**Kick-off: gyroscopic unicycle tightrope toy robot**

Our retail customers want a battery toy that stands on one wheel and creeps along a taut string, held upright by a gyroscope. It is for children of eight and over, who should be able to see how it works. We plan 300,000 a year.

**In use**
- Track: a taut string 1 to 2 mm thick, with slopes up to 10 degrees.
- Travel on fresh cells: no faster than 50 mm/s, and 1.5 m in under a minute.
- The child holds it while it runs up. It must stand by itself within 20 s of switching on.
- It must stay up when it leans 20 degrees.

**Size and supply**
- At most 100 mm wide, 110 mm long and 105 mm high, and 200 g with cells.
- 3 V from cells sold in any shop, 1.1 W when running, and 4 hours on a set.

**Handling and safety**
- Cells are changed without tools. The drive to the wheel picks up fluff, so it must also come off by hand as one unit.
- It will fall off the string: 0.5 m on to carpet, any way up.
- Used indoors, at 5 to 40 °C.
- EN 71-1 and IEC 62115 apply. A jammed or shorted toy must not overheat.

**The maker**
The maker is a toy moulder with a hand assembly line. It has no machine for balancing rotors. Soldering is done at benches with jigs, never on the line.

The designer's answer:

**What keeps it up**

The toy must resist falling sideways and falling forward. A disc spinning about an axis parallel to the axle gives no gyroscopic resistance to pitching about that axis. I therefore lay the flywheel flat, with its axis vertical, so that the toy behaves like a top.

I budget 186 g: flywheel 60, cells 46, motor 17, frame 56, gears and wheel 7. With the centre of mass about 57 mm above the string, the toppling moment is 1.82 N × 57 mm = 0.10 N m per radian. The inertia about the string is about 7 × 10⁻⁴ kg m². A top stands when its angular momentum exceeds 2√(7 × 10⁻⁴ × 0.10) = 0.017 N m s.

**How big a flywheel**

Four steel rings, 75.4 mm outside and 63 mm inside, each 1 mm thick, weigh 42 g. With their plastic housing they give about 6.6 × 10⁻⁵ kg m². The toy then stands from 0.017 / 6.6 × 10⁻⁵ = 260 rad/s, or 2,500 rpm. I plan to run at 5,600 rpm.

A 60 mm rotor of the same section has (60/78.6)³ = 0.44 of the inertia. It would need over 5,000 rpm, which leaves hardly any margin. The width limit would allow 86 mm inside the screen and guards, but that adds mass and air drag for momentum I don't need. I settle on 78.6 mm.

**One motor, and where the cells go**

A 130-size 3 V motor sits above the flywheel and drives it directly. Its 2 mm shaft continues down to the wheel's gears. A second motor for the wheel would add mass and current for very little work: a 10 degree slope takes 0.32 N × 12.2 mm = 3.9 N mm at the wheel.

At 1.1 W the current is 0.37 A, so 4 hours take 1.5 Ah. That rules out AAA cells and points to two AA. Laid over the motor, they would end at 61.2 + 28 + 1.2 + 14.5 = 105 mm before any cover, and raise the centre of mass by about 7 mm. I put one on each side of the motor, 18.9 mm from the axis, where they balance each other.

**Carrying the rotor through a fall**

A 0.5 m fall stopped in 10 mm is 50 g: 29 N from the flywheel and 91 N from the whole toy. Hung from the motor alone, the rotor acts 9 mm below the motor's boss. That gives 265 N mm, or 340 MPa in a 2 mm shaft. A sintered bush in the lower deck cuts this to about 120 MPa.

Lengthwise, the hub lands on that bush after 0.6 mm, or on a cup under the motor after 0.3 mm. The motor pinion clears the crown gear's hub by 1.4 mm, so the flywheel's hub touches first.

Three bearings on one shaft must line up. The motor's socket has 0.2 mm of play and keeps it from turning; four ribs in the cap centre the motor's top.

**A rotor that nobody balances**

At 5,600 rpm, 0.05 mm of eccentricity in 60 g makes a rotating force of 1 N. Concentricity has to come from the tools. One core forms the shell's bore and the twelve crush ribs that centre the rings. One stroke cuts each ring's bore, holes and rim. Four pegs are hot-staked over the stack, and a glued lid closes it.

**From 5,600 rpm to a crawl**

The wheel's groove has a floor radius of 12.2 mm. Stages of 10:26, 9:26, 9:33 and 10:68 make 187:1, so the wheel turns at 30 rpm and the toy travels at 38 mm/s.

The motor's torque falls from 1.8 N mm at rest to nothing at 9,000 rpm, so at 5,600 rpm it meets a drag of 0.68 N mm. How far the screen round the flywheel changes that is to be measured. With drag taken as rising in step with speed, half of it would give 6,900 rpm and 47 mm/s, and twice as much 4,100 rpm and 28 mm/s. The brief allows 25 to 50 mm/s.

The first stage turns the corner with a straight pinion on a crown gear. A worm would do it too, but would push along the flywheel's shaft and lose more to sliding.

The spinning flywheel stores ½ × 6.6 × 10⁻⁵ × 586² = 11 J. If a child grips the wheel, that energy must not go through module 0.4 teeth. The crown gear is loose on its shaft, and a 1.1 N spring presses it against the next pinion. This clutch slips at about 0.7 N mm. Through the remaining 72:1 that is 50 N mm at the wheel, about 38 after losses, or ten times what the slope needs.

The wheel and both double gears run on fixed 1.5 mm stainless pins. Gears and wheel are acetal, which runs well on steel.

**Frame and hand-turned keys**

Two ABS decks lie above and below the flywheel, joined by four pillars that clear its rim by 2.7 mm. Rod guards close the sides. Screws would need a tool, so the frame locks with quarter-turn keys. Two hold the cage over the cells, two hold the gear case and four join the decks.

The flywheel's rim moves at 23 m/s, and between open decks a finger would reach it from front, rear and below. A clear ABS screen therefore runs all round it, 1.2 mm thick and 1.2 mm off the rim, and both decks reach out to the screen. Held by the pillars alone, such a thin ring would bend on to the rotor under less than 1 N. A ridge on each deck stands inside its edges, so that a 10 N push bends it by only about 0.2 mm. The front cover's toe sits in a notch and keeps it from turning.

The gear case is a pair of cheeks that slides up over two end walls of the lower deck. Ribs that reach 5.8 mm below the deck's top frame the case and run out to the pillars, getting shallower, so that landings don't rest on the 1.6 mm plate alone.

**Wiring and a jam**

All leads stay on the upper deck, so none passes the flywheel. The loop runs from the plus contact through a resettable fuse, slide switch and motor to minus. Ribs in the trays keep a reversed cell's flat end off the plus plates. A fin on the switch cover stands between the battery's poles.

The fuse is a compromise. It must hold 0.37 A, and about 0.41 A when the toy leans, yet open at a stall current of 0.86 A. I choose 0.5 A hold and 0.9 A trip.

**Making 300,000 a year**

The volume pays for steel moulds for every plastic piece. They ask for walls of mostly 1.2 to 1.6 mm and draft on the deeper faces. Slides are kept to the lower deck's key tubes, the wheel's groove and the eyes' sockets. Gates on running gears lie in pockets or clear of the faces that rub. Rings and contacts are stamped; pins are headed from wire.

**Assembly and service**

1. Solder contacts, fuse, switch, motor, capacitor and leads at the bench.
2. Fit them to the upper deck, then add both covers.
3. Press the finished flywheel on the shaft.
4. Add the lower deck with its bush, screen and guards, and turn the four corner keys.
5. Press on the motor pinion.
6. Fill and close the gear case on its right cheek, slide it up and lock it.
7. Insert the cells, then fit the cage.

The pressed pinion keeps the decks together, so the flywheel is not a user's service item.

**Check against the brief**

The changes that I ask for under view, falls and jam aren't yet in the model that follows, and all three hold up its release.

- View of the works: met for flywheel and wheel, missed for the gears, which grey cheeks hide. The left cheek must be moulded in the screen's clear ABS.
- Size: met, at 92 × 97 × 93 mm over guards, feet and top keys, of 100 × 110 × 105.
- Mass: 175 to 186 g of the 200 by estimate for the model, to be weighed. The motor's cut-out and the soft stalks must stay within the 14 g that are left.
- Speed: met by calculation at 3 V, at 38 mm/s and 1.5 m in 39 s. Fresh cells give up to 3.2 V, and so 41 mm/s. That becomes 30 mm/s if the screen doubles the drag, but 50 mm/s, right at the limit, if it halves it. To be tested; if the toy is too fast, the gear ratio must rise.
- Slope: the torque is met. Grip is to be tested: a 2 mm string only just wedges in the groove, but a 1 mm string lies on its floor and gets no wedging. There the friction must exceed tan 10° = 0.18; if acetal slips, the floor must be under 0.5 mm wide.
- Run-up: 0.017 N m s at about 1.3 N mm net torque takes 13 s of the 20 allowed. Twice the drag would take another 0.15 N mm on average and make it 15 s. Met by calculation, to be tested.
- Lean of 20 degrees: to be tested. It loads the rotor's bearings with about 2.4 N each, which costs speed. The rotor must keep above 2,500 rpm, or it needs more ballast.
- 3 V: met. 1.1 W and 4 hours: to be tested, as the screen changes the drag and with it the current. Twice the drag would take about 0.5 A, or 1.5 W, which misses the 1.1 W and reaches the fuse's hold current. The screen would then have to stand further off the rim, and the pillars with it, as they leave it only 0.2 mm.
- Cells and drive unit by hand: met, with two keys each.
- Falls: missed for a direct hit on an eye. Its 2.8 mm stalk yields at about 7 N. The stalks must be of soft rubber that bends aside and springs back, which costs another mould and a new joint to the cage, to be drop-tested. Other falls are to be tested; the guards come close to the strength of ABS, and may press the screen on to the rotor for a moment. If either shows, the rods must be thicker and stand further out, for which the width limit leaves 3.8 mm a side.
- Jam: not safe yet. A fuse at the top of its band may stay closed at 0.86 A, and at 40 °C its hold current comes close to the leaning current. The motor needs a thermal cut-out on its can, so that the fuse has only shorts to open and can hold more current. Both ratings have to come from stall and short tests at 40 °C, and from a run-up, which also starts at 0.86 A, and a leaning run there that must open neither.
- EN 71-1 and IEC 62115: to be tested. Screen and decks close the flywheel in. With cage and cells off, the widest ways left to it are slits of about 2 mm and two keyholes of 3.6 mm, too narrow for a child's finger. The corner keys turn by hand too, and with them out only the motor pinion's press fit keeps the decks shut. It has to be tested against a child's pull; if it slips, those four keys must be glued in.
- 5 to 40 °C: to be tested, above all for the press fits and the fuse. What creep at 40 °C leaves of the fits' grip has to be worked out first.
- Soldering: met, all of it at the bench.
- Balance: vibration is to be tested, since the rotor is never corrected. Too much of it means correcting the shell's mould or the rings' die.

design.py (build123d, millimetres) builds the pieces and their assembly, and ends with product, the parts list, where each made piece names the folder of its shop programs. Its other words: bodies: what moves as one, the first standing still; joins: how the copies of a body hold; joints: a tree, each at 0 in the pose drawn; couples: gears, screws, belts and cables; rolls: how it runs on the floor; springs: their two ends; cables: drawn only; order: each copy with the way it comes from, and how far; show: about six seconds of the product at work; set: formed after fitting; along: threaded on before the wire is fixed; yearly: how many are made in a year; spec: the ratings, loads, sizes and flows of such a product; turn: leaves its place by turning; drives: what moves each axis; balances: it walks, flies, swims or balances; tolerances: datums, sizes and fits that matter, by piece. Part 1 of 2:

FILE: design.py
"""Gyroscopic unicycle toy: a flat flywheel holds it upright on one grooved wheel, and one motor turns both."""

import math

from build123d import *


DRAFT = 0.6  # degrees, on the deeper walls along a mould's pull
SLOPE = math.tan(math.radians(DRAFT))
WALL, RIB = 1.2, 1
ROOT_R = 0.4  # inside corners
PRESS = 0.04  # interference of shafts in acetal; knurls are drawn plain
HUB_PRESS = 0.025  # the same in ABS, which bears less
CRUSH, CRUSH_D = 0.1, 1  # how far a crush rib stands into what it grips, and its width
PEG_PLAY, GLUE_GAP = 0.2, 0.1
LEAD = 0.3  # lead-in chamfers

# Levels above the wheel's lowest point
Z_AXLE = 14.5
Z_LOWER = 43.7  # top of the lower deck
Z_FLYWHEEL = 45.8  # underside of its rim
Z_SEAM = 50.8  # where the half pillars meet
Z_UPPER = 61.2  # top of the upper deck
Z_COLUMN = 71.5  # where the cage's columns stand on the deck's
Z_RAIL = 83  # middle of the cage's rails

# Quarter-turn keys: shank, length of the bit, grip between head and bit, head diameter, head height
LONG_KEY = (3.4, 5.2, 20.5, 6, 5.3)
SHORT_KEY = (2.4, 3.8, 13.2, 5.4, 4.6)
KEY_DISC_T, KEY_TAB_T = 1.1, 1.8
KEY_BIT_T, KEY_BIT_H = 1.2, 1.4
KEY_PLAY = 0.2
KEY_LUG_H, KEY_RECESS = 0.8, 0.9  # two lugs under the head turn from stop to stop in a recess, and click past a rib
KEY_LUG_SHORT, KEY_LUG_R = 0.2, 0.3  # how much less than the bit they reach, and their corners
KEY_RAMP, KEY_DRAW = 0.4, 0.05  # the bit's ramps, and how far they draw decks or cheeks together
KEY_TURN = 90
REAR_KEY_ANGLE = 80  # the rear top key locks with its tab nearly fore and aft

# Decks
PILLAR_X, PILLAR_Y, PILLAR_D = 22.5, 40, 7.8
SPIGOT_D, SPIGOT_H = 5.7, 1.5
LUG_D, LUG_BORE = 6.5, 3.6
LUG_WEB = (3.4, 4)  # length and width of the tie from a lug to its pillar
LUG_UP, LUG_DOWN = 2.3, 1.5  # above and below the upper deck's top
GUARD_X, GUARD_Y = 28.3, 35.3
FOOT_X, FOOT_Y = 14, 45.3  # the cage's feet
UPPER_R = 47.3
LOWER_R, LOWER_RIM = 45.5, 3
LOWER_T, WAIST_X = 1.6, 20
FRAME_X, FRAME_H = 11, 5.8  # ribs round the top of the gear case, and from there to the pillars
LOWER_LUG_H = 3.8
HOOD_Y, HOOD_H = 12.6, 0.2  # raised panel over the gears
EJECTOR_X, EJECTOR_Y, EJECTOR_D, EJECTOR_SINK = 14.5, 33.5, 4.5, 0.1  # round marks on the lower deck
ARROW_Y, ARROW_W, ARROW_H = (42.2, 43.2, 45), (1.2, 3), 0.3  # points to the front: tail, barbs and tip

# Cell trays, for IEC LR6 (AA) cells
CELL_D, CELL_L, CELL_PIP_D, CELL_PIP_H = 14.3, 50.3, 5.1, 1.2
CELL_X = 18.9
TRAY_W, TRAY_L = 14.8, 56.8
TRAY_WALL = 1.3
TRAY_SIDE_H, TRAY_END_H, TRAY_END_R = 10.6, 13.9, 3.2
LIP_L, LIP_OVER, LIP_Z, LIP_H = 10, 0.9, 10.5, 1.3  # a lip on each side wall; they leave 13 open, for cells of 13.5 to 14.5
SLIT_W, SLIT_Z = 1, 1.8  # grooves for the contacts, and their way through the inner walls
GUIDE_W, GUIDE_T = 2.2, 1.15  # the ribs that form those grooves
TRAY_X = CELL_X + TRAY_W / 2 + TRAY_WALL
TRAY_Y = TRAY_L / 2 + TRAY_WALL
BAY_X = CELL_X - TRAY_W / 2 - TRAY_WALL
CELL_Z = CELL_D / 2

# Motor, size 130, with its tags on the rear flat
MOTOR_D, MOTOR_FLATS, MOTOR_L, MOTOR_CAP, MOTOR_CAP_STEP = 20.1, 15.1, 25, 5, 0.5
MOTOR_BOSS_D, MOTOR_BOSS_H = 6.1, 1.6
MOTOR_SHAFT_D, MOTOR_TAIL = 2, 3
MOTOR_SHAFT_L = 20  # through the flywheel and the lower deck's bush
TAG_X, TAG_Z, TAG_L = 4.5, 22.5, 2.6
# The cap centres the motor's top and the bush its shaft. The socket has play, so that the three bearings line up.
MOTOR_PLAY, MOTOR_END_PLAY = 0.2, 0.2
MOTOR_RIB_ANGLE, MOTOR_RIB_H, MOTOR_RIB_PLAY = 30, 3, 0.05  # four ribs in the cap
BUFFER_Z, BUFFER_BORE = -2.8, 2.8  # a cup under the motor's boss, which the hub meets in a hard landing
SOCKET_H, COLUMN_WEB = 10, 3
COLUMN_Y, COLUMN_D, COLUMN_TOP = 14.8, 7.8, 4.8

# Cage; heights from the middle of its rails
ROD_D, LEG_D = 3, 3.3
CORNER_X, CORNER_Y = 10, 28.8
RAIL_X = 14.8
KNEE_Z, FOOT_PEG_L = -16.8, 3
BRACE_D, BRACE_Y, BRACE_RISE = 2.8, 14, 3.4
STALK_D, STALK_PEG_D, STALK_PEG_L = 2.8, 2.5, 2.6
CAP_D, CAP_SKIRT, CAP_EDGE_R = 23.4, 4.5, 1.7
TAG_BOX_W, TAG_BOX_Y, TAG_BOX_R = 19, 13, 2.5
RING_D, RING_BORE, RING_H = 14.6, 12, 1.6
EYE_X, EYE_Y, EYE_Z, EYE_D = 25.2, -26.2, 1.3, 15
EYE_CUT, FACE_D, FACE_T, FACE_DOME = 3.7, 12.3, 1, 0.5
EYE_BORE, FACE_SPIGOT = 10.4, 2.2

# Side guards
GUARD_ROD_D, GUARD_POST_D = 3.4, 4.2
GUARD_REACH = 44.5
GUARD_LEVELS = (46.5, 56)
UPRIGHT_Y = 12
GUARD_PEG_L = 3.7
GUARD_FOOT_PLAY, GUARD_LEAD = 0.15, 0.55  # a guard leans 1 mm at most while the decks are joined

# Clear screen round the flywheel: its radius at the lower deck, and the height of the ridges inside its edges
SCREEN_R, SCREEN_LIP = 41.8, 1

# Covers
COVER_W, COVER_Y, COVER_H = 35, 35.5, 5.8
COVER_BULGE_W, COVER_BULGE_Y = 26, 40
COVER_EDGE_R, COVER_CORNER_R = 1.6, 2.2
TONGUE_Y = 26
CATCH_W, CATCH_H, CATCH_PLAY = 8, 1.2, 0.1  # the front cover's toe and hook, under the deck
TOE_L, TOE_SLOT_Y, HOOK_T, HOOK_BARB = 1, 37, 1, 0.6
SCREW_X, SCREW_Y, SCREW_BOSS = 12, 33.5, 4.4
SCREW_D, SCREW_L, SCREW_PILOT, SCREW_HEAD_D, SCREW_HEAD_H = 2, 6, 1.6, 3.8, 1.66
SWITCH_COVER_H = 8.4
BARRIER_L, BARRIER_TOP = 8, 11.5  # a fin between the battery's poles: no straight pin reaches both

# Flywheel; heights from the underside of its rim
FLY_D, FLY_H, FLY_WALL = 78.6, 11, 1.3
FLY_WELL_D, FLY_STEP = 56, 1.6  # the middle is raised over the deck's bearing
FLY_RECESS_D, FLY_RECESS = 14, 2.5
FLY_HUB_D, FLY_GRIP_L, FLY_RIBS, FLY_RIB_H = 5, 6, 6, 2.6
FLY_HUB_GAPS = (0.6, 0.3)  # over the bush and under the upper deck: a landing passes through the hub, not the shaft
LID_BEAD_R, LID_SINK, LID_STEP = (36.4, 38), 0.8, 0.3
BALLAST_D, BALLAST_BORE, BALLAST_T, BALLAST_COUNT = 75.4, 63, 1, 4
BALLAST_Z, BALLAST_PEG_R, BALLAST_PEG_D, BALLAST_HOLE, BALLAST_PEGS = 2.8, 34.6, 2.4, 2.6, 4
BALLAST_RIBS, STAKE_D, STAKE_H = 12, 3.6, 0.8  # crush ribs centre the rings, and the pegs are hot-staked over them
LID_SKIRT = 1.9

# Fork; y across the cheek, heights from the axle
FORK_X = (-6, 4)  # inner faces of the cheeks
CHEEK_T = 1.6
TUBE_Y, TUBE_Z, TUBE_D = 16, 15.7, 5.6
CHEEK_Y = TUBE_Y + 1  # half the width of its top edge
END_WALL_T, FORK_PLAY = 2, 0.05
HANGER_Y, HANGER_H = 19, (6, 9.5)  # the end walls flare into hollow roots, between these depths under the deck's top
TIP_R, TIP_BOSS_D, TIP_RIB_W = 3.3, 4.2, 3
BULGE_X, BULGE_R, BULGE_FRONT = -10, 8.3, -3
SHAFT_D, SHAFT_L, SHAFT_X = 1.5, 15.5, -9
SHAFT_PLAY, END_PLAY, SHAFT_CHAMFER = 0.08, 0.1, 0.2
SEAT_BOSS_D, FUNNEL = 3.8, 0.5  # the shafts' seats inside the left cheek, and their mouths
SECOND_SEAT_X = 2  # where the second gear's shaft leaves its seat in the right cheek

# Wheel
WHEEL_D, WHEEL_W, FLANGE_T, FLANGE_EDGE = 2 * Z_AXLE, 6, 0.9, 0.2
GROOVE_D, GROOVE_FLOOR = 24.4, 1
WHEEL_RIM_BORE, WHEEL_DISH_D, WHEEL_DISH = 20.6, 27, 1
WHEEL_WEB_X, WHEEL_SPOKES, WHEEL_HUB_D = -3.2, 6, 4
WHEEL_GEAR_X, WHEEL_HUB_OUT, WHEEL_RIB_H = -4.8, 0.2, 1.5
SPOKE_FORK_R, SPOKE_FORK_ANGLE = 6, 40  # the ribs on the toothed side fork toward the rim

# Gear train, 187 : 1, with greased teeth and bores: teeth of each pinion and of the gear it drives
MODULE, PRESSURE_ANGLE, BACKLASH = 0.4, 20, 0.08
MOTOR_PINION, PINION, CROWN, SECOND, THIRD = 10, 9, 26, 26, 33
LAST_PINION, WHEEL_TEETH = 10, 68
SHIFT = 0.35  # on the pinions, and taken off the gears
CROWN_Z, THIRD_Y = 22.4, 5.5
CROWN_FACE, CROWN_T = (4.95, 5.75), 0.9
GEAR_GAP = 0.5  # between gears that pass each other
SECOND_X, THIRD_X = (-5.3, -4), (-7.1, -5.8)  # faces of the two spur gears
CROWN_HUB_D, CROWN_HUB_L = 4.2, 1.5
PINION_L = 3.5
MOTOR_PINION_L, MOTOR_PINION_FLOOR = 3, 0.8  # its blind bore stops on the shaft's end; it clears the crown's hub in a landing
MOTOR_PINION_PRESS, MOTOR_PINION_BAND = 0.06, 0.035  # that end is smooth: the bore's interference, and its tolerance each way
PINION_GATE, SECOND_GATE = (MODULE * PINION / 2, 0.6), (3.1, 0.9)  # pin gates in running faces: distance from the axis, diameter
GATE_SINK = 0.5  # the pockets that take their stubs

# Slip clutch: a spring presses the crown gear on its pinion with 1.1 N. It slips at about 0.7 N mm, 38 at the wheel.
CLUTCH_D, CLUTCH_WIRE, CLUTCH_COILS, CLUTCH_L, CLUTCH_FREE = 3, 0.3, 4, 3.3, 4.5
CLUTCH_STEP_D, COLLAR_D, COLLAR_T = 2.2, 3.4, 0.6  # the pinion stops on the step, which sets the mesh and the spring

# The flywheel's lower bearing (ISO 2795)
BUSH_D, BUSH_L, BUSH_SEAT, BUSH_PLAY = 5, 2, 0.9, 0.15
BUSH_RIBS, BUSH_CRUSH = 6, 0.04  # the ribs centre the bush; it lies between a ledge and the flywheel's hub
RUN_RPM = 5600  # where the motor's torque meets the drag of air and gears

# Contacts, switch and fuse
STRIP_T, PLATE_W, PLATE_H, PLATE_R = 0.3, 14.9, 10, 1.5  # a plate wedges between its tray's walls
PIP_D, PIP_H = 2.2, 1  # reaches past the grooves to a cell's plus (1 high at least), or seats a spring
BARB_X, BARB_Z, BARB_W, BARB_L, BARB_ANGLE = 6, 3.5, 1.2, 3, 18  # lanced barbs that bite into the grooves
TAB_X, EYELET_X, EYELET_D = 7.4, 8.5, 0.7  # the solder tags of the two poles
SPRING_D, SPRING_WIRE, SPRING_COILS, SPRING_FREE = 5, 0.45, 4, 8.3
SWITCH_L, SWITCH_W, SWITCH_H, SWITCH_Y = 12.7, 6.9, 8, 30.7
SWITCH_LEVER, SWITCH_TRAVEL, SWITCH_PITCH, SWITCH_PIN_L = (4, 3, 4), 4, 4.7, 3.2
FUSE_D, FUSE_T, FUSE_Y, FUSE_PITCH = 5.5, 2.5, 21, 2.5
CAPACITOR_D, CAPACITOR_T = 4, 2
LEG_WIRE_D, WIRE_D = 0.5, 1.2
GRIP_X, GRIP_Z, GRIP_H, GRIP_W = 6.8, 4.5, 7.1, 1  # the wall that shuts the switch's bay, with slots that pinch the leads

UP = (Align.CENTER, Align.CENTER, Align.MIN)
DOWN = (Align.CENTER, Align.CENTER, Align.MAX)
SIDES = (-1, 1)


def corners(x, y):
    return [(i * x, j * y) for j in SIDES for i in SIDES]


def centre_distance(pinion, gear):
    return MODULE * (pinion + gear) / 2


def meeting(a, ra, b, rb):
    """The point ra from a and rb from b, to the left of the line from a to b."""
    d = math.dist(a, b)
    turn = math.atan2(b[1] - a[1], b[0] - a[0]) + math.acos((ra**2 + d**2 - rb**2) / (2 * ra * d))
    return a[0] + ra * math.cos(turn), a[1] + ra * math.sin(turn)


def arc_x(y, apex, end):
    """x at y on the arc that runs from end = (x, y) through (apex, 0)."""
    r = ((apex - end[0]) ** 2 + end[1] ** 2) / (2 * (apex - end[0]))
    return apex - r + math.sqrt(r**2 - y**2)


# Shafts of the gear train: (y, height above the axle)
AT_WHEEL = (0, 0)
AT_CROWN = (0, CROWN_Z)
AT_THIRD = (THIRD_Y, math.sqrt(centre_distance(LAST_PINION, WHEEL_TEETH) ** 2 - THIRD_Y**2))
AT_SECOND = meeting(AT_CROWN, centre_distance(PINION, SECOND), AT_THIRD, centre_distance(PINION, THIRD))
SHAFTS = (AT_WHEEL, AT_THIRD, AT_SECOND, AT_CROWN)
COLUMN_H = Z_COLUMN - Z_UPPER
SCREEN_H = Z_UPPER - WALL - PEG_PLAY - Z_LOWER
CAP_CEILING = Z_UPPER + MOTOR_L + MOTOR_END_PLAY - Z_RAIL
CAP_TOP = CAP_CEILING + WALL
COLUMN_LATCH = Z_RAIL + COLUMN_TOP - LONG_KEY[2] + KEY_DRAW - Z_UPPER  # the ledge that a top key's bit turns under, lightly
PEG_TOP = Z_UPPER + LUG_UP - Z_RAIL
CROWN_ROOT = -MODULE * (MOTOR_PINION / 2 + SHIFT + 1.25)
FLY_FLOOR = FLY_STEP + WALL
LID_SEAT = FLY_H - LID_STEP - WALL
BALLAST_TOP = BALLAST_Z + BALLAST_COUNT * BALLAST_T
TUBE_INNER = TUBE_Y - TUBE_D / 2 - 0.05
CHEEK_TOP = Z_LOWER - LOWER_T - Z_AXLE
Z_BUSH = Z_LOWER + HOOD_H + BUSH_SEAT
FLY_HUB = (Z_BUSH + BUSH_L + FLY_HUB_GAPS[0] - Z_FLYWHEEL, Z_UPPER + BUFFER_Z - FLY_HUB_GAPS[1] - Z_FLYWHEEL)
Z_PINION = Z_UPPER - MOTOR_SHAFT_L - MOTOR_PINION_FLOOR
CROWN_BACK, CROWN_HUB = CROWN_ROOT - CROWN_T, CROWN_ROOT + CROWN_HUB_L
# Left and right end of what turns on each shaft; the cheeks stand END_PLAY off
WHEEL_ENDS = (WHEEL_GEAR_X - WHEEL_HUB_OUT, WHEEL_W / 2 + WHEEL_HUB_OUT)
THIRD_ENDS = (THIRD_X[0], -WHEEL_W / 2 - GEAR_GAP)
SECOND_ENDS = (THIRD_X[0] - 0.3, SECOND_X[1])
CLUTCH_ENDS = (CROWN_BACK - PINION_L, CROWN_HUB + CLUTCH_L + COLLAR_T)
ENDS = (WHEEL_ENDS, THIRD_ENDS, SECOND_ENDS, CLUTCH_ENDS)
EYELET_Z = (SWITCH_W + 0.4 + LEG_WIRE_D) / 2  # level with the top of the switch's terminals
CATCH_Z = -WALL - CATCH_PLAY
SWITCH_TONGUE_Y = COLUMN_Y - WALL / 2
TAG_Y = MOTOR_FLATS / 2 + 1.2
CONTACT_Y = TRAY_L / 2
SPRING_L = TRAY_L - 2 * STRIP_T - PIP_H - CELL_L
# Contacts: the sides that have a plate, and the top of the strip, which a cover holds down
LINK = (SIDES, COVER_H - WALL - 0.1)
PLUS = ((-1,), SWITCH_COVER_H - WALL - 0.1)
MINUS = ((1,), SWITCH_COVER_H - WALL - 0.1)
SCREWS = [(side * SCREW_X, SCREW_Y) for side in SIDES]
COLUMNS = (Pos(0, -COLUMN_Y), Pos(0, COLUMN_Y) * Rot(0, 0, REAR_KEY_ANGLE))


def drafted(outline, z0, z1):
    """A prism of the outline from z0 to z1 that narrows by the draft on its way."""
    prism = Solid.extrude(Pos(0, 0, z0) * outline.face(), (0, 0, z1 - z0))
    walls = [f for f in prism.faces() if abs(f.normal_at().Z) < 0.5]
    return prism.draft(walls, Plane((0, 0, z0), z_dir=(0, 0, z1 - z0)), DRAFT)


def post(d, z0, z1):
    """A round post or core pin, d across at z0, that narrows by the draft toward z1."""
    return Solid.make_cone(d / 2, d / 2 - abs(z1 - z0) * SLOPE, abs(z1 - z0), Plane((0, 0, z0), z_dir=(0, 0, z1 - z0)))


def block(x, y, z0, z1):
    """A drafted block over the spans x and y, full size at z0."""
    return drafted(Pos(sum(x) / 2, sum(y) / 2) * Face.make_rect(abs(x[1] - x[0]), abs(y[1] - y[0])), z0, z1)


def rod(a, b, d):
    return Solid.make_cylinder(d / 2, math.dist(a, b), Plane(a, z_dir=Vector(b) - Vector(a)))


def bent_rod(a, mid, b, d):
    path = Edge.make_three_point_arc(a, mid, b)
    outward = Vector(a) - path.arc_center
    section = Face(Wire.make_circle(d / 2, Plane(a, x_dir=outward, z_dir=path % 0)))
    return Solid.revolve(section, math.degrees(path.length / path.radius), Axis(path.arc_center, outward.cross(path % 0)))


def keyhole(key, z0, z1):
    """The core pin for a key: a bore with a way for the bit along y, narrowest at z1."""
    extra = KEY_PLAY + 2 * abs(z1 - z0) * SLOPE
    way_x, way_y = (KEY_BIT_T + extra) / 2, (key[1] + extra) / 2
    return post(key[0] + extra, z0, z1) + block((-way_x, way_x), (-way_y, way_y), z0, z1)


def key_recess(key, top):
    """The mouth of a keyhole at z = top. The key's lugs stop along y, where its bit is free, and along x, behind a rib."""
    arm, corner = (KEY_BIT_T + KEY_PLAY) / 2, (key[1] / 2 - KEY_LUG_SHORT - KEY_LUG_R, KEY_BIT_T / 2 - KEY_LUG_R)
    reach = math.hypot(*corner) + KEY_LUG_R
    rib_at = meeting((0, 0), reach - CRUSH + CRUSH_D / 2, corner, KEY_LUG_R + CRUSH_D / 2)
    with BuildSketch() as outline:
        with PolarLocations(0, 2):
            with Locations((-arm, -arm)):
                Rectangle(key[1], key[1], align=(Align.MIN, Align.MIN))
        Circle(reach + KEY_PLAY / 2, mode=Mode.INTERSECT)
        Rectangle(2 * arm, key[1] + KEY_PLAY)
        Circle((key[0] + KEY_PLAY) / 2 + 0.05)
        with Locations(rib_at, (-rib_at[0], -rib_at[1])):
            Circle(CRUSH_D / 2, mode=Mode.SUBTRACT)
    return Solid.extrude(Pos(0, 0, top) * outline.sketch.face(), (0, 0, -KEY_RECESS))


def mouth(d, z, way, lead=LEAD):
    """The lead-in of a bore of d that opens at z toward way (1 up, -1 down)."""
    return Solid.make_cone(d / 2 + lead, d / 2 - LEAD, lead + LEAD, Plane((0, 0, z), z_dir=(0, 0, -way)))


def peg(d, z0, z1, lead=LEAD):
    """A straight peg from z0 with a lead-in on its end at z1."""
    pin = rod((0, 0, z0), (0, 0, z1), d)
    return pin.chamfer(lead, None, [pin.edges().filter_by(GeomType.CIRCLE).sort_by_distance((0, 0, z1))[0]])


def crush_rib(crest, z0, z1):
    """A round rib on a wall, with its crest at x = crest and a lead-in at z1."""
    return Pos(crest + CRUSH_D / 2, 0) * peg(CRUSH_D, z0, z1)


def spigot(z):
    """Two jaws round a keyhole that locate the half pillar or column above."""
    way = block((-KEY_BIT_T / 2 - 0.25, KEY_BIT_T / 2 + 0.25), (-SPIGOT_D, SPIGOT_D), z + SPIGOT_H, z)
    return peg(SPIGOT_D, z, z + SPIGOT_H) - way - rod((0, 0, z), (0, 0, z + SPIGOT_H), LONG_KEY[0] + KEY_PLAY + 0.25)


def motor_outline(extra):
    with BuildSketch() as outline:
        Circle(MOTOR_D / 2 + extra)
        Rectangle(2 * MOTOR_D, MOTOR_FLATS + 2 * extra, mode=Mode.INTERSECT)
    return outline.sketch


def gear_outline(teeth, shift):
    """Involute teeth, the first on +x."""
    alpha = math.radians(PRESSURE_ANGLE)
    pitch = MODULE * teeth / 2
    base, root, tip = pitch * math.cos(alpha), pitch + MODULE * (shift - 1.25), pitch + MODULE * (min(shift, 0.2) + 1)
    half = (MODULE * (math.pi / 2 + 2 * shift * math.tan(alpha)) - BACKLASH / 2) / (2 * pitch) + math.tan(alpha) - alpha

    def flank(r, tooth, side):
        roll = math.acos(min(base / r, 1))
        turn = 2 * math.pi * tooth / teeth + side * (half - math.tan(roll) + roll)
        return r * math.cos(turn), r * math.sin(turn)

    start = max(base, root)
    edges = []
    for k in range(teeth):
        for side in SIDES:
            edges.append(Edge.make_three_point_arc(*(flank(r, k, side) for r in (start, (start + tip) / 2, tip))))
            if root < start:
                edges.append(Edge.make_line(flank(root, k, side), flank(start, k, side)))
        edges += [Edge.make_line(flank(tip, k, -1), flank(tip, k, 1)), Edge.make_line(flank(root, k, 1), flank(root, k + 1, -1))]
    return Face(Wire(edges))


def teeth_between(teeth, shift, z0, z1):
    return Solid.extrude(Pos(0, 0, z0) * gear_outline(teeth, shift), (0, 0, z1 - z0))


def make_upper_deck():
    """Origin: the middle of the plate's top."""
    seam = Z_SEAM - Z_UPPER
    rear_edge = [(GUARD_X, GUARD_Y), (PILLAR_X, PILLAR_Y), (-PILLAR_X, PILLAR_Y), (-GUARD_X, GUARD_Y)]
    with BuildPart() as deck:
        with BuildSketch():
            Circle(UPPER_R)
            Rectangle(2 * PILLAR_X, 2 * UPPER_R + 1, mode=Mode.INTERSECT)
            Rectangle(2 * TRAY_X, 2 * GUARD_Y)
            Polygon(*rear_edge, *[(-x, -y) for x, y in rear_edge], align=None)
            Circle(SCREEN_R)
        extrude(amount=-WALL)
        # Trays, motor socket and key columns
        add([make_tray(), make_tray().rotate(Axis.Z, 180)])
        with BuildSketch(mode=Mode.PRIVATE) as socket:
            add(motor_outline(MOTOR_PLAY + TRAY_WALL + SOCKET_H * SLOPE))
            Rectangle(2 * BAY_X + TRAY_WALL, 2 * MOTOR_D, mode=Mode.INTERSECT)
        add(drafted(socket.sketch, 0, SOCKET_H))
        add(block((-COLUMN_WEB / 2, COLUMN_WEB / 2), (-COLUMN_Y, COLUMN_Y), 0, SOCKET_H - 0.5))
        add(block((-BAY_X - 0.6, BAY_X + 0.6), (COLUMN_Y - WALL / 2, COLUMN_Y + WALL / 2), 0, GRIP_H))
        with Locations((-GRIP_X, COLUMN_Y, GRIP_Z), (GRIP_X, COLUMN_Y, GRIP_Z)):
            Box(GRIP_W, 2 * WALL, GRIP_H, align=UP, mode=Mode.SUBTRACT)
        with Locations(*COLUMNS):
            add(post(COLUMN_D + 0.1, 0, COLUMN_H))
            add(post(LONG_KEY[1] + 0.6, -WALL, COLUMN_LATCH), mode=Mode.SUBTRACT)
            add(keyhole(LONG_KEY, COLUMN_LATCH, COLUMN_H), mode=Mode.SUBTRACT)
            add(spigot(COLUMN_H))
        add(drafted(motor_outline(MOTOR_PLAY + TRAY_SIDE_H * SLOPE), TRAY_SIDE_H, 0), mode=Mode.SUBTRACT)
        # Cup under the motor's boss
        add(post(MOTOR_BOSS_D + 2 * (MOTOR_PLAY + WALL), -WALL, BUFFER_Z))
        add([boss_pocket(), rod((0, 0, 0), (0, 0, BUFFER_Z), BUFFER_BORE)], mode=Mode.SUBTRACT)
        add(lip_windows(), mode=Mode.SUBTRACT)
        # Ridge inside the flywheel's screen, with a gap for the front cover's toe
        gap = block((-CATCH_W / 2 - 1, CATCH_W / 2 + 1), (-UPPER_R, -TOE_SLOT_Y), 0, CATCH_Z - CATCH_H)
        add(screen_ridge(SCREEN_R - SCREEN_H * SLOPE, -WALL, -WALL - SCREEN_LIP) - gap)
        # Half pillars and lugs
        for x, y in corners(1, 1):
            add(drafted(lug_web(x, y), 0, -LUG_DOWN))
        with Locations(*corners(PILLAR_X, PILLAR_Y)):
            add(post(PILLAR_D, 0, seam))
            add([keyhole(LONG_KEY, seam, -KEY_RECESS), key_recess(LONG_KEY, 0)], mode=Mode.SUBTRACT)
            add(rod((0, 0, seam), (0, 0, seam + SPIGOT_H + 0.1), SPIGOT_D + PEG_PLAY), mode=Mode.SUBTRACT)
        with Locations(*corners(GUARD_X, GUARD_Y), *corners(FOOT_X, FOOT_Y)):
            add(rod((0, 0, -LUG_DOWN), (0, 0, LUG_UP), LUG_D))
            Cylinder(LUG_BORE / 2, 2 * LUG_UP, mode=Mode.SUBTRACT)
        with Locations(*corners(GUARD_X, GUARD_Y)):
            add(mouth(LUG_BORE, -LUG_DOWN, -1, GUARD_LEAD), mode=Mode.SUBTRACT)
        with Locations(*corners(FOOT_X, FOOT_Y)):
            add(mouth(LUG_BORE, LUG_UP, 1), mode=Mode.SUBTRACT)
        # Slots for the front cover, bosses for the switch cover, and a frame that holds the switch
        with BuildSketch():
            add(toe_outline(TOE_SLOT_Y, CATCH_PLAY, PEG_PLAY), rotation=180)
            with Locations((0, PEG_PLAY - TONGUE_Y)):
                Rectangle(CATCH_W + 2 * PEG_PLAY, HOOK_T + HOOK_BARB + 2 * PEG_PLAY, align=(Align.CENTER, Align.MAX))
        extrude(amount=-WALL, mode=Mode.SUBTRACT)
        with Locations(*SCREWS):
            add(post(SCREW_BOSS, 0, SWITCH_COVER_H - WALL))
            add([post(SCREW_PILOT, SWITCH_COVER_H - WALL, -WALL), mouth(SCREW_PILOT, SWITCH_COVER_H - WALL, 1)], mode=Mode.SUBTRACT)
        with BuildSketch():
            with Locations((0, SWITCH_Y + SWITCH_H / 2 - RIB)):
                Rectangle(SWITCH_L + 0.2 + 2 * RIB, SWITCH_H + 0.2)
            with Locations((0, SWITCH_Y + SWITCH_H / 2)):
                Rectangle(SWITCH_L + 0.2, SWITCH_H + 0.2, mode=Mode.SUBTRACT)
        extrude(amount=SLIT_Z - 0.2)
    return deck.part


def lug_web(x, y):
    """The outline that ties a guard's lug to its pillar, in the corner of signs x and y."""
    a, b = Vector(x * PILLAR_X, y * PILLAR_Y), Vector(x * GUARD_X, y * GUARD_Y)
    return Pos((a + b) / 2) * Rot(0, 0, math.degrees(math.atan2((b - a).Y, (b - a).X))) * Face.make_rect(*LUG_WEB)


def boss_pocket():
    return rod((0, 0, 0), (0, 0, -MOTOR_BOSS_H - 0.1), MOTOR_BOSS_D + 2 * MOTOR_PLAY)


def lip_windows():
    """The steel that comes up through the trays' floors to form the undersides of their lips."""
    spans = [[CELL_X + way * (TRAY_W / 2 + over) for over in (-LIP_OVER - 1, 0.26)] for way in SIDES]
    return [block([side * x for x in span], (-LIP_L / 2 - 0.3, LIP_L / 2 + 0.3), -WALL, LIP_Z) for span in spans for side in SIDES]


def make_tray():
    """The right cell tray of the upper deck."""
    grow = TRAY_END_H * SLOPE
    inner, outer = CELL_X - TRAY_W / 2, CELL_X + TRAY_W / 2
    with BuildPart() as tray:
        add(block((BAY_X, TRAY_X), (-TRAY_Y, TRAY_Y), 0, TRAY_END_H))
        fillet(tray.faces().sort_by(Axis.Z)[-1].edges().filter_by(Axis.Y), TRAY_END_R)
        add(block((inner - grow, outer + grow), (-CONTACT_Y - grow, CONTACT_Y + grow), TRAY_END_H, 0), mode=Mode.SUBTRACT)
        add(block((0, 2 * TRAY_X), (-CONTACT_Y - grow, CONTACT_Y + grow), TRAY_END_H, TRAY_SIDE_H), mode=Mode.SUBTRACT)
        # Grooves for the contacts' edges, and slits for their strips
        groove = CONTACT_Y - SLIT_W
        for way, end in corners(1, 1):
            wall = CELL_X + way * TRAY_W / 2
            add(block((wall + way * TRAY_WALL / 2, wall - way * GUIDE_W), (end * (groove - GUIDE_T), end * groove), 0, TRAY_SIDE_H))
        for end in SIDES:
            add(block((BAY_X - 1, inner + 1), (end * (groove - grow), end * (CONTACT_Y + grow)), TRAY_END_H, SLIT_Z - 0.2), mode=Mode.SUBTRACT)
        # The lips that the cell snaps under; the outer wall gives way
        root, top = TRAY_WALL - PEG_PLAY, LIP_Z + LIP_H
        lip = [(root, LIP_Z), (root, top - LEAD), (root - LEAD, top), (0.7 - LIP_OVER, top), (-LIP_OVER, LIP_Z + 0.4), (-LIP_OVER, LIP_Z)]
        with BuildSketch(Plane.XZ):
            for way in SIDES:
                Polygon(*[(CELL_X + way * (TRAY_W / 2 + x), z) for x, z in lip][::way], align=None)
        extrude(amount=LIP_L / 2, both=True)
    return tray.part


def lower_outline():
    with BuildSketch() as outline:
        Circle(LOWER_R)
        Rectangle(2 * PILLAR_X, 2 * LOWER_R + 1, mode=Mode.INTERSECT)
        Rectangle(2 * GUARD_X, 2 * GUARD_Y + 2)
        for side in SIDES:
            with BuildLine():
                ThreePointArc((side * GUARD_X, -GUARD_Y + 2), (side * WAIST_X, 0), (side * GUARD_X, GUARD_Y - 2))
                Polyline((side * GUARD_X, GUARD_Y - 2), (side * LOWER_R, 0), (side * GUARD_X, -GUARD_Y + 2))
            make_face(mode=Mode.SUBTRACT)
    return outline.sketch


def tube_bore(end, x0, x1):
    return Plane.YZ.location * Pos(end * TUBE_Y, Z_AXLE + TUBE_Z - Z_LOWER) * keyhole(SHORT_KEY, x0, x1)


def deck_rib(a, b, depth_a, depth_b):
    """A drafted rib under the lower deck from a to b, whose edge runs from one depth to the other."""
    across = Vector(a[1] - b[1], b[0] - a[0]).normalized()
    sections = [Wire.make_polygon([Vector(*at, -depth) + across * side * (WALL / 2 - (depth - LOWER_T) * SLOPE) for side, depth in ((-1, 1), (1, 1), (1, low), (-1, low))])
                for at, low in ((a, depth_a), (b, depth_b))]
    return Solid.make_loft(sections, ruled=True)


def hanger(end):
    """An end wall of the gear case, with the tube for a fork key. It flares into a wide root."""
    tube_z, (root, neck) = Z_AXLE + TUBE_Z - Z_LOWER, HANGER_H
    middle, half = sum(FORK_X) / 2, (FORK_X[1] - FORK_X[0] - FORK_PLAY) / 2
    inner, wall, foot = TUBE_INNER + tube_z * SLOPE, TUBE_INNER + END_WALL_T, tube_z - TUBE_D / 2
    outline = [(TUBE_INNER, tube_z), (wall, tube_z), (wall, -neck), (HANGER_Y - root * SLOPE, -root), (inner + root * SLOPE, -root)]
    with BuildPart() as part:
        with BuildSketch(Plane.YZ.offset(middle)):
            Polygon(*[(end * y, z) for y, z in outline][::end], align=None)
            with Locations((end * TUBE_Y, tube_z)):
                Circle(TUBE_D / 2)
        extrude(amount=half, both=True)
        # Lead-in for the cheeks
        with BuildSketch(Plane.XZ):
            with Locations((middle, 0)):
                Rectangle(2 * half, -2 * foot)
            chamfer(vertices().group_by(Axis.Y)[0], 2 * LEAD)
        extrude(amount=2 * HANGER_Y, both=True, mode=Mode.INTERSECT)
        add(block((middle - half - root * SLOPE, middle + half + root * SLOPE), (end * inner, end * HANGER_Y), 0, -root))
        for x in FORK_X:
            add(tube_bore(end, x, middle), mode=Mode.SUBTRACT)
    return part.part


def hanger_core(end):
    """What makes a box of that root, from above."""
    (root, neck), near = HANGER_H, TUBE_INNER + END_WALL_T - 0.5
    outline = [(TUBE_INNER, 0), (TUBE_INNER, LOWER_T - neck), (near + 0.4, LOWER_T - neck), (HANGER_Y, LOWER_T - root), (HANGER_Y, 0)]
    prism = Solid.extrude(Face(Wire.make_polygon([(FORK_X[0], end * y, z) for y, z in outline])), (FORK_X[1] - FORK_X[0], 0, 0))
    return prism & block((FORK_X[0] + WALL, FORK_X[1] - WALL), (end * near, end * (HANGER_Y - WALL)), 0, -neck)


def make_lower_deck():
    """Origin: the middle of the plate's top. The gear case slides up into a frame of ribs, over two end walls."""
    seam, frame_y = Z_SEAM - Z_LOWER, CHEEK_Y + 0.15 + WALL / 2
    waist = arc_x(frame_y, -WAIST_X, (-GUARD_X, GUARD_Y - 2)) + WALL / 2
    with BuildPart() as deck:
        add(drafted(lower_outline(), 0, -LOWER_RIM))
        with BuildSketch(Plane.XY.offset(-LOWER_RIM)):
            add(lower_outline())
            offset(amount=-LOWER_T, kind=Kind.INTERSECTION)
        extrude(amount=LOWER_RIM - LOWER_T, mode=Mode.SUBTRACT)
        # Floor under the whole flywheel, with a ridge inside its screen
        add([post(2 * SCREEN_R, 0, -LOWER_T), screen_ridge(SCREEN_R, 0, SCREEN_LIP)])
        # Raised panel over the gears, and the seat of the flywheel's bush
        with Locations((sum(FORK_X) / 2, 0, -LOWER_T)):
            Box(FORK_X[1] - FORK_X[0] + 2 * WALL, 2 * (HOOD_Y + WALL), LOWER_T + HOOD_H + WALL, align=UP)
            Box(FORK_X[1] - FORK_X[0], 2 * HOOD_Y, LOWER_T + HOOD_H, align=UP, mode=Mode.SUBTRACT)
        seat, top = HOOD_H + BUSH_SEAT, HOOD_H + BUSH_SEAT + BUSH_L
        add(rod((0, 0, HOOD_H), (0, 0, top), BUSH_D + 2 * WALL))
        add([rod((0, 0, HOOD_H), (0, 0, seat), BUSH_D - WALL), rod((0, 0, seat), (0, 0, top), BUSH_D + BUSH_PLAY), mouth(BUSH_D, top, 1)], mode=Mode.SUBTRACT)
        with PolarLocations(0, BUSH_RIBS, 30):
            add(crush_rib(BUSH_D / 2 - BUSH_CRUSH, seat, top - LEAD))
        # Ribs that lead the wheel's load to the pillars
        for side in SIDES:
            add(deck_rib((side * FRAME_X, -frame_y), (side * FRAME_X, frame_y), FRAME_H, FRAME_H))
            add(deck_rib((-FRAME_X - 1, side * frame_y), (FRAME_X + 1, side * frame_y), FRAME_H, FRAME_H))
        for x, y in corners(1, 1):
            add(deck_rib((x * FRAME_X, y * frame_y), (x * PILLAR_X, y * PILLAR_Y), FRAME_H, LOWER_RIM - 0.4))
            add(deck_rib((x * (FRAME_X + 1), y * frame_y), (-x * waist, y * frame_y), FRAME_H, LOWER_RIM - 0.1))
        for end in SIDES:
            add(hanger(end))
            add(hanger_core(end), mode=Mode.SUBTRACT)
        # Half pillars and lugs
        for x, y in corners(1, 1):
            add(drafted(lug_web(x, y), 0, -LOWER_RIM))
        with Locations(*corners(PILLAR_X, PILLAR_Y)):
            add([post(PILLAR_D - 0.06, 0, seam), post(PILLAR_D - 0.06, 0, -LOWER_RIM)])
            add(keyhole(LONG_KEY, seam, -LOWER_RIM), mode=Mode.SUBTRACT)
            add(spigot(seam))
        with Locations(*corners(GUARD_X, GUARD_Y)):
            add([post(LUG_D, 0, -LOWER_RIM), post(LUG_D, 0, LOWER_LUG_H - LOWER_RIM)])
            Cylinder(LUG_BORE / 2, 2 * LOWER_RIM, mode=Mode.SUBTRACT)
            add(mouth(LUG_BORE, LOWER_LUG_H - LOWER_RIM, 1), mode=Mode.SUBTRACT)
        # Round marks and arrow
        with Locations(*corners(EJECTOR_X, EJECTOR_Y)):
            Cylinder(EJECTOR_D / 2, EJECTOR_SINK, align=DOWN, mode=Mode.SUBTRACT)
        (tail, barbs, tip), (stem, head) = ARROW_Y, ARROW_W
        half = [(head / 2, -barbs), (stem / 2, -barbs), (stem / 2, -tail)]
        with BuildSketch():
            Polygon((0, -tip), *half, *[(-x, y) for x, y in half[::-1]], align=None)
        extrude(amount=ARROW_H)
    return deck.part


def make_key(key):
    """Origin: under the head; the shank points down, tab and bit lie along x."""
    shank, bit, grip, head, height = key
    with BuildPart() as part:
        with BuildSketch(Plane.YZ):
            with Locations((0, height / 2)):
                Rectangle(KEY_TAB_T, height + 1)
            Rectangle(head + 1, 2 * KEY_DISC_T)
            fillet(vertices().filter_by(lambda v: abs(v.Y - KEY_DISC_T) < 0.01 and abs(v.X) < KEY_TAB_T), 1)
        extrude(amount=head, both=True)
        with BuildSketch(Plane.XZ):
            with BuildLine():
                FilletPolyline((0, height), (head / 2, height), (head / 2, 0), radius=1)
                Polyline((head / 2, 0), (0, 0), (0, height))
            make_face()
        revolve(axis=Axis.Z, mode=Mode.INTERSECT)
        add(peg(shank, 0, -grip - KEY_BIT_H))
        # Lugs, in line with the bit
        with BuildSketch():
            RectangleRounded(bit - 2 * KEY_LUG_SHORT, KEY_BIT_T, KEY_LUG_R)
        extrude(amount=-KEY_LUG_H)
        # The bit's ramps lead it under the face that it locks on
        with BuildSketch(Plane.YZ):
            with Locations((0, KEY_DRAW - grip)):
                Rectangle(KEY_BIT_T, KEY_BIT_H + KEY_DRAW, align=(Align.CENTER, Align.MAX))
            chamfer(vertices().group_by(Axis.Y)[-1], KEY_RAMP)
        extrude(amount=bit / 2, both=True)
        fillet(part.edges().filter_by(Axis.Y).filter_by(lambda e: abs(e.center().X) > shank / 2).group_by(Axis.Z)[0], LEAD)
    return part.part


def make_long_key():
    return make_key(LONG_KEY)


def make_short_key():
    return make_key(SHORT_KEY)


def rail_x(y):
    return arc_x(y, RAIL_X, (CORNER_X, CORNER_Y))


def brace_path(y):
    return (-rail_x(y), y, 0), (0, y, BRACE_RISE), (rail_x(y), y, 0)


def stalk_path(side):
    """An arc that leaves the rail and comes level at the eye."""
    x0, x1 = rail_x(EYE_Y), EYE_X - EYE_D / 2
    return (side * x0, EYE_Y, 0), (side * (x0 + x1) / 2, EYE_Y, 0.75 * EYE_Z), (side * x1, EYE_Y, EYE_Z)


def cap_outline(less):
    with BuildSketch() as outline:
        Circle(CAP_D / 2 - less)
        with Locations((0, (TAG_BOX_Y - less) / 2)):
            RectangleRounded(TAG_BOX_W - 2 * less, TAG_BOX_Y - less, TAG_BOX_R - less)
    return outline.sketch


def make_cage():
    """Origin: on the motor's axis, level with the rails."""
    foot = Z_COLUMN - Z_RAIL
    with BuildPart() as cage:
        # Cap over the motor, with a box for its tags and a ring on top
        extrude(cap_outline(0), CAP_TOP)
        fillet(cage.faces().sort_by(Axis.Z)[-1].edges(), CAP_EDGE_R)
        add(drafted(cap_outline(0), 0, -CAP_SKIRT))
        add(drafted(cap_outline(WALL), -CAP_SKIRT, CAP_CEILING), mode=Mode.SUBTRACT)
        with Locations((0, 0, CAP_TOP)):
            Cylinder(RING_D / 2, RING_H, align=UP)
        Cylinder(RING_BORE / 2, 2 * (CAP_TOP + RING_H), mode=Mode.SUBTRACT)
        fillet(cage.faces().sort_by(Axis.Z)[-1].edges(), 0.45)
        # Ribs that centre the motor's end cap
        for side in SIDES:
            with PolarLocations(0, 2, side * MOTOR_RIB_ANGLE):
                add(crush_rib(MOTOR_D / 2 - MOTOR_CAP_STEP + MOTOR_RIB_PLAY, CAP_CEILING, CAP_CEILING - MOTOR_RIB_H))
        # Rails, braces, legs and eye stalks
        for side in SIDES:
            add(bent_rod((side * CORNER_X, -CORNER_Y, 0), (side * RAIL_X, 0, 0), (side * CORNER_X, CORNER_Y, 0), ROD_D))
            add(rod((-CORNER_X, side * CORNER_Y, 0), (CORNER_X, side * CORNER_Y, 0), ROD_D + 0.04))
            add(bent_rod(*brace_path(side * BRACE_Y), BRACE_D))
            add(bent_rod(*stalk_path(side), STALK_D))
            with Locations(Plane(stalk_path(side)[2], z_dir=(side, 0, 0))):
                add(peg(STALK_PEG_D - GLUE_GAP, -0.5, STALK_PEG_L))
        for x, y in corners(1, 1):
            corner, knee = (x * CORNER_X, y * CORNER_Y, 0), (x * FOOT_X, y * FOOT_Y, KNEE_Z)
            add(rod(corner, knee, LEG_D))
            with Locations(corner):
                Sphere(LEG_D / 2 + 0.05)
            with Locations(knee):
                Sphere(LEG_D / 2 + 0.12)
            with Locations(knee[:2]):
                add([post(LUG_BORE - 0.12, KNEE_Z, PEG_TOP), peg(LUG_BORE - PEG_PLAY, PEG_TOP, PEG_TOP - FOOT_PEG_L)])
        # Key columns
        with Locations(*COLUMNS):
            add([post(COLUMN_D, 0, COLUMN_TOP), post(COLUMN_D, 0, foot)])
            add([keyhole(LONG_KEY, foot, COLUMN_TOP - KEY_RECESS), key_recess(LONG_KEY, COLUMN_TOP)], mode=Mode.SUBTRACT)
            add(rod((0, 0, foot), (0, 0, foot + SPIGOT_H + 0.1), SPIGOT_D + PEG_PLAY), mode=Mode.SUBTRACT)
    return cage.part


def eye_socket():
    return rod((-EYE_D, 0, 0), (-EYE_BORE / 2 + 0.5, 0, 0), STALK_PEG_D)


def make_eye():
    """A hollow ball, open toward +z, with the socket for its stalk toward -x."""
    with BuildPart() as eye:
        Sphere(EYE_D / 2, rotation=(0, 0, 90))
        split(bisect_by=Plane.XY.offset(EYE_CUT), keep=Keep.BOTTOM)
        with BuildSketch(Plane.YZ):
            with BuildLine():
                side = Polyline((0, EYE_CUT), (EYE_BORE / 2, EYE_CUT), (EYE_BORE / 2, EYE_CUT - FACE_SPIGOT), (EYE_BORE / 2 - 0.1, -0.8))
                floor = RadiusArc(side @ 1, (0, -0.7 - EYE_BORE / 2), EYE_BORE / 2 - 0.1)
                Line(floor @ 1, side @ 0)
            make_face()
        revolve(axis=Axis.Z, mode=Mode.SUBTRACT)
        add(eye_socket(), mode=Mode.SUBTRACT)
    return eye.part


def make_eye_face():
    """The lid that closes an eye; origin on its seat."""
    r = (EYE_BORE - GLUE_GAP) / 2
    with BuildPart() as face:
        with BuildSketch(Plane.XZ):
            with BuildLine():
                under = Polyline((0, 0), (r - 1, 0), (r - 1, -FACE_SPIGOT), (r - LEAD, -FACE_SPIGOT), (r, LEAD - FACE_SPIGOT), (r, 0), (FACE_D / 2, 0), (FACE_D / 2, FACE_T))
                dome = TangentArc((0, FACE_T + FACE_DOME), under @ 1, tangent=(1, 0))
                Line(dome @ 0, (0, 0))
            make_face()
        revolve(axis=Axis.Z)
    return face.part


def screen_ridge(outside, z0, z1):
    """It keeps an edge of the screen, whose outer radius is given, from being pressed in."""
    r = outside - WALL - PEG_PLAY
    return rod((0, 0, z0), (0, 0, z1), 2 * r) - rod((0, 0, z0), (0, 0, z1), 2 * (r - RIB))


def make_screen():
    """The clear wall round the flywheel, notched for the front cover's toe; origin on the motor's axis, level with the lower deck."""
    toe, half = Z_UPPER + CATCH_Z - CATCH_H - LEAD - Z_LOWER, CATCH_W / 2 + PEG_PLAY
    with BuildPart() as screen:
        add(post(2 * SCREEN_R, 0, SCREEN_H))
        add(post(2 * (SCREEN_R - WALL), 0, SCREEN_H), mode=Mode.SUBTRACT)
        add(block((-half, half), (-UPPER_R, -TOE_SLOT_Y), SCREEN_H, toe), mode=Mode.SUBTRACT)
    return screen.part


def guard_x(y):
    return arc_x(y, GUARD_REACH, (GUARD_X, GUARD_Y))


def make_guard():
    """The right guard; origin on the motor's axis, level with the lower deck."""
    low, high = (z - Z_LOWER for z in GUARD_LEVELS)
    foot, top = LOWER_LUG_H - LOWER_RIM, Z_UPPER - LUG_DOWN - PEG_PLAY - Z_LOWER
    with BuildPart() as guard:
        with Locations((0, 0, low), (0, 0, high)):
            add(bent_rod((GUARD_X, -GUARD_Y, 0), (GUARD_REACH, 0, 0), (GUARD_X, GUARD_Y, 0), GUARD_ROD_D))
        with Locations(*[(guard_x(UPRIGHT_Y), side * UPRIGHT_Y, low) for side in SIDES]):
            Cylinder(GUARD_ROD_D / 2 - 0.1, high - low, align=UP, rotation=(0, 0, 90))
        with Locations((GUARD_X, -GUARD_Y, foot), (GUARD_X, GUARD_Y, foot)):
            Cylinder(GUARD_POST_D / 2, top - foot, align=UP, rotation=(0, 0, 180))
            add([peg(LUG_BORE - GUARD_FOOT_PLAY, 0, -GUARD_PEG_L), peg(LUG_BORE - PEG_PLAY, top - foot, top - foot + GUARD_PEG_L, GUARD_LEAD)])
    return guard.part

def cover_plan(front, bulge=None):
    with BuildSketch() as plan:
        Rectangle(COVER_W, front, align=(Align.CENTER, Align.MIN))
        if bulge:
            with BuildLine():
                arc = ThreePointArc((COVER_BULGE_W / 2, front), (0, bulge), (-COVER_BULGE_W / 2, front))
                Line(arc @ 1, arc @ 0)
            make_face()
        fillet(vertices().filter_by(lambda v: v.Y > TRAY_Y), COVER_CORNER_R)
    return plan.sketch


def front_cover_plan():
    return cover_plan(COVER_Y, COVER_BULGE_Y)


def switch_cover_plan():
    return cover_plan(SWITCH_Y + SWITCH_H + 0.2 + WALL)


def inset(outline, amount):
    return Face(outline.face().outer_wire().offset_2d(-amount))


def cover_back(height, tongue):
    """What the trays and the bay between them take off a cover, whose tongue reaches in to y = tongue."""
    trays = [block((side * (BAY_X - 0.25), side * COVER_W), (-2, TRAY_Y + 0.15), height + 1, -1) for side in SIDES]
    return [*trays, block((-COVER_W, COVER_W), (-1, tongue), height + 1, -1)]


def lever_notch():
    half = (SWITCH_LEVER[0] + SWITCH_TRAVEL + 1) / 2
    return block((-half, half), (COVER_Y, COVER_BULGE_Y + 1), 0, (SWITCH_W + SWITCH_LEVER[1] + 1) / 2)


def toe_outline(start, reach, wider=0):
    """The middle of the front cover's plan from y = start on, carried forward by reach."""
    return (Pos(0, reach) * front_cover_plan().face()) & (Pos(0, start + CATCH_W / 2) * Face.make_rect(CATCH_W + 2 * wider, CATCH_W))


def cover_shell(plan, height, tongue):
    """A cap that is open below and toward the trays; origin on the deck, on the motor's axis, the cap toward +y."""
    with BuildPart() as cover:
        add(drafted(plan, 0, height))
        fillet(cover.faces().sort_by(Axis.Z)[-1].edges(), COVER_EDGE_R)
        add(drafted(inset(plan, WALL), 0, height - WALL), mode=Mode.SUBTRACT)
        fillet(cover.faces().filter_by(Plane.XY).sort_by(Axis.Z)[1].edges(), ROOT_R)
        add(cover_back(height, tongue), mode=Mode.SUBTRACT)
    return cover.part


def cover_hook():
    """It hangs from the front cover's rear edge, with its barb toward the motor."""
    root, tip = COVER_H - WALL, CATCH_Z - CATCH_H
    back = [(TONGUE_Y - (COVER_H + 1 - z) * SLOPE, z) for z in (root, CATCH_Z)]
    face, front = back[1][0], TONGUE_Y + HOOK_T
    with BuildPart() as hook:
        with BuildSketch(Plane.YZ):
            Polygon(*back, (face - HOOK_BARB, CATCH_Z), (face - HOOK_BARB, CATCH_Z - 0.2), (face, tip), (front - (root - tip) * SLOPE, tip),
                    (front, root - ROOT_R), (front + ROOT_R, root), align=None)
        extrude(amount=CATCH_W, both=True)
        add(block((-CATCH_W / 2, CATCH_W / 2), (COLUMN_Y, COVER_Y), root, tip), mode=Mode.INTERSECT)
    return hook.part


def make_front_cover():
    """Its toe goes under the deck, and it swings down until its hook snaps; a push on the hook frees it."""
    neck = COVER_BULGE_Y - WALL
    with BuildPart() as cover:
        add([cover_shell(front_cover_plan(), COVER_H, TONGUE_Y), cover_hook()])
        # Toe
        extrude(toe_outline(neck, 0), CATCH_Z, dir=(0, 0, 1))
        extrude(Pos(0, 0, CATCH_Z) * toe_outline(neck, TOE_L), -CATCH_H, dir=(0, 0, 1))
    return cover.part


def make_switch_cover():
    """It roofs the bay as far as the leads' wall, so that fuse, tags and terminals are shut in."""
    with BuildPart() as cover:
        add(cover_shell(switch_cover_plan(), SWITCH_COVER_H, SWITCH_TONGUE_Y))
        add([lever_notch(), Pos(0, COLUMN_Y) * rod((0, 0, 0), (0, 0, SWITCH_COVER_H), COLUMN_D + 2 * PEG_PLAY)], mode=Mode.SUBTRACT)
        add(block((-RIB / 2, RIB / 2), (CONTACT_Y - BARRIER_L / 2, CONTACT_Y + BARRIER_L / 2), SWITCH_COVER_H, BARRIER_TOP))
        with Locations(*SCREWS):
            Cylinder((SCREW_D + PEG_PLAY) / 2, SWITCH_COVER_H, align=UP, mode=Mode.SUBTRACT)
    return cover.part


def ballast_pegs():
    return PolarLocations(BALLAST_PEG_R, BALLAST_PEGS, 45)


def flywheel_tray(peg_top):
    """A tray for the ballast, with pegs that end at peg_top; origin on its axis, level with the underside of its rim."""
    r, lean = FLY_D / 2, LID_SEAT * SLOPE
    well, recess, hub = FLY_WELL_D / 2, FLY_RECESS_D / 2, FLY_HUB_D / 2
    step, (nose, top) = FLY_RECESS - FLY_STEP, FLY_HUB
    under = [(recess - step, FLY_RECESS), (recess, FLY_STEP), (well, FLY_STEP), (well + FLY_STEP, 0)]
    over = [(x + WALL * math.tan(math.pi / 8), z + WALL) for x, z in under[::-1]]
    with BuildPart() as shell:
        with BuildSketch(Plane.XZ):
            Polygon((0, nose), (hub - LEAD, nose), (hub, FLY_RECESS), *under, (r - lean, 0), (r, LID_SEAT), (r - FLY_WALL, LID_SEAT), (r - FLY_WALL - lean, WALL), *over,
                    (hub + lean, FLY_RECESS + WALL), (hub, top), (0, top), align=None)
            fillet(vertices().filter_by(lambda v: v.X > 0 and v.Y < BALLAST_TOP), ROOT_R)
        revolve(axis=Axis.Z)
        # Ribs, pads under the ballast, crush ribs round it and pegs through it
        with PolarLocations(0, FLY_RIBS):
            add(block((hub - 0.5, well), (-RIB / 2, RIB / 2), FLY_FLOOR - 0.1, FLY_FLOOR + FLY_RIB_H))
        with PolarLocations(0, 2 * BALLAST_PEGS):
            add(block((BALLAST_BORE / 2, r - FLY_WALL), (-RIB / 2, RIB / 2), WALL, BALLAST_Z))
        with PolarLocations(0, BALLAST_RIBS, 7.5):
            add(crush_rib(BALLAST_D / 2 - CRUSH, WALL, BALLAST_TOP + 2 * LEAD))
        with ballast_pegs():
            add(post(BALLAST_PEG_D, WALL, peg_top))
        # The motor's shaft runs right through the hub, which grips it level with the ballast
        bore, grip = MOTOR_SHAFT_D - HUB_PRESS, nose + FLY_GRIP_L
        add([rod((0, 0, nose), (0, 0, grip), bore), post(bore + 2 * (top - grip) * SLOPE, top, grip), mouth(MOTOR_SHAFT_D, top, 1)], mode=Mode.SUBTRACT)
    return shell.part


def stake_head():
    with BuildPart() as head:
        Cylinder(STAKE_D / 2, STAKE_H, align=UP)
        fillet(head.edges().sort_by(Axis.Z)[-1], STAKE_H - 0.2)
    return head.part


def make_flywheel_shell():
    """As staked."""
    with BuildPart() as shell:
        add(flywheel_tray(BALLAST_TOP))
        with ballast_pegs():
            add(Pos(0, 0, BALLAST_TOP) * stake_head())
    return shell.part


def make_flywheel_lid():
    """Same origin as the shell. Its skirt finds the shell's wall, and it seats on the rim alone."""
    r, skirt, bore = FLY_D / 2, FLY_D / 2 - FLY_WALL - GLUE_GAP / 2, FLY_HUB_D / 2 + 0.15
    top, under, hem = FLY_H - LID_SINK, FLY_H - LID_SINK - WALL, LID_SEAT - LID_SKIRT
    with BuildPart() as lid:
        with BuildSketch(Plane.XZ):
            Polygon((bore, under), (skirt - 1.3, under), (skirt - 1.2, hem), (skirt - LEAD, hem), (skirt - 0.05, hem + LEAD), (skirt, LID_SEAT), (r, LID_SEAT),
                    (r, FLY_H - LID_STEP - 0.2), (r - 0.2, FLY_H - LID_STEP), (LID_BEAD_R[1], FLY_H - LID_STEP), (LID_BEAD_R[1] - 0.1, FLY_H), (LID_BEAD_R[0], FLY_H),
                    (LID_BEAD_R[0] - 2 * LID_SINK, top), (bore, top), align=None)
            fillet(vertices().filter_by(lambda v: bore + 1 < v.X < skirt - 1.25), ROOT_R)
        revolve(axis=Axis.Z)
    return lid.part


def make_ballast_ring():
    with BuildPart() as ring:
        with BuildSketch():
            Circle(BALLAST_D / 2)
            Circle(BALLAST_BORE / 2, mode=Mode.SUBTRACT)
            with ballast_pegs():
                Circle(BALLAST_HOLE / 2, mode=Mode.SUBTRACT)
        extrude(amount=BALLAST_T)
    return ring.part


def shaft_profile(collar=()):
    """(r, z) from one end of the axis round to the other."""
    r, c = SHAFT_D / 2, SHAFT_CHAMFER
    return [(0, 0), (r - c, 0), (r, c), *collar, (r, SHAFT_L - c), (r - c, SHAFT_L), (0, SHAFT_L)]


def clutch_shaft_profile():
    step, seat, back = (x - SHAFT_X for x in (CROWN_BACK, CROWN_HUB + CLUTCH_L, CLUTCH_ENDS[1]))
    return shaft_profile([(SHAFT_D / 2, step), (CLUTCH_STEP_D / 2, step), (CLUTCH_STEP_D / 2, seat), (COLLAR_D / 2, seat), (COLLAR_D / 2, back), (SHAFT_D / 2, back)])


def make_pin(profile):
    with BuildPart() as pin:
        with BuildSketch(Plane.XZ):
            Polygon(*profile, align=None)
        revolve(axis=Axis.Z)
    return pin.part


def make_shaft():
    """It stands still, pressed to the floors of its seats in both cheeks."""
    return make_pin(shaft_profile())


def make_clutch_shaft():
    return make_pin(clutch_shaft_profile())


def gear_bore(d, z0, z1):
    """A bore from z0, with its lead-in at z1."""
    return rod((0, 0, z0), (0, 0, z1), d) + mouth(d, z1, z1 - z0, LEAD / 2)


def gate_pocket(gate, face, way):
    """It is sunk toward way into the face at z = face, so that the gate's stub touches nothing."""
    r, d = gate
    return Pos(r, 0) * post(2 * d, face, face + way * GATE_SINK)


def make_motor_pinion():
    """Its closed end is chamfered, and finds the crown's teeth."""
    with BuildPart() as pinion:
        add(teeth_between(MOTOR_PINION, SHIFT, 0, MOTOR_PINION_L))
        Cone(MODULE * MOTOR_PINION / 2, MODULE * MOTOR_PINION / 2 + MOTOR_PINION_L, MOTOR_PINION_L, align=UP, mode=Mode.INTERSECT)
        add(gear_bore(MOTOR_SHAFT_D - MOTOR_PINION_PRESS, MOTOR_PINION_FLOOR, MOTOR_PINION_L), mode=Mode.SUBTRACT)
    return pinion.part
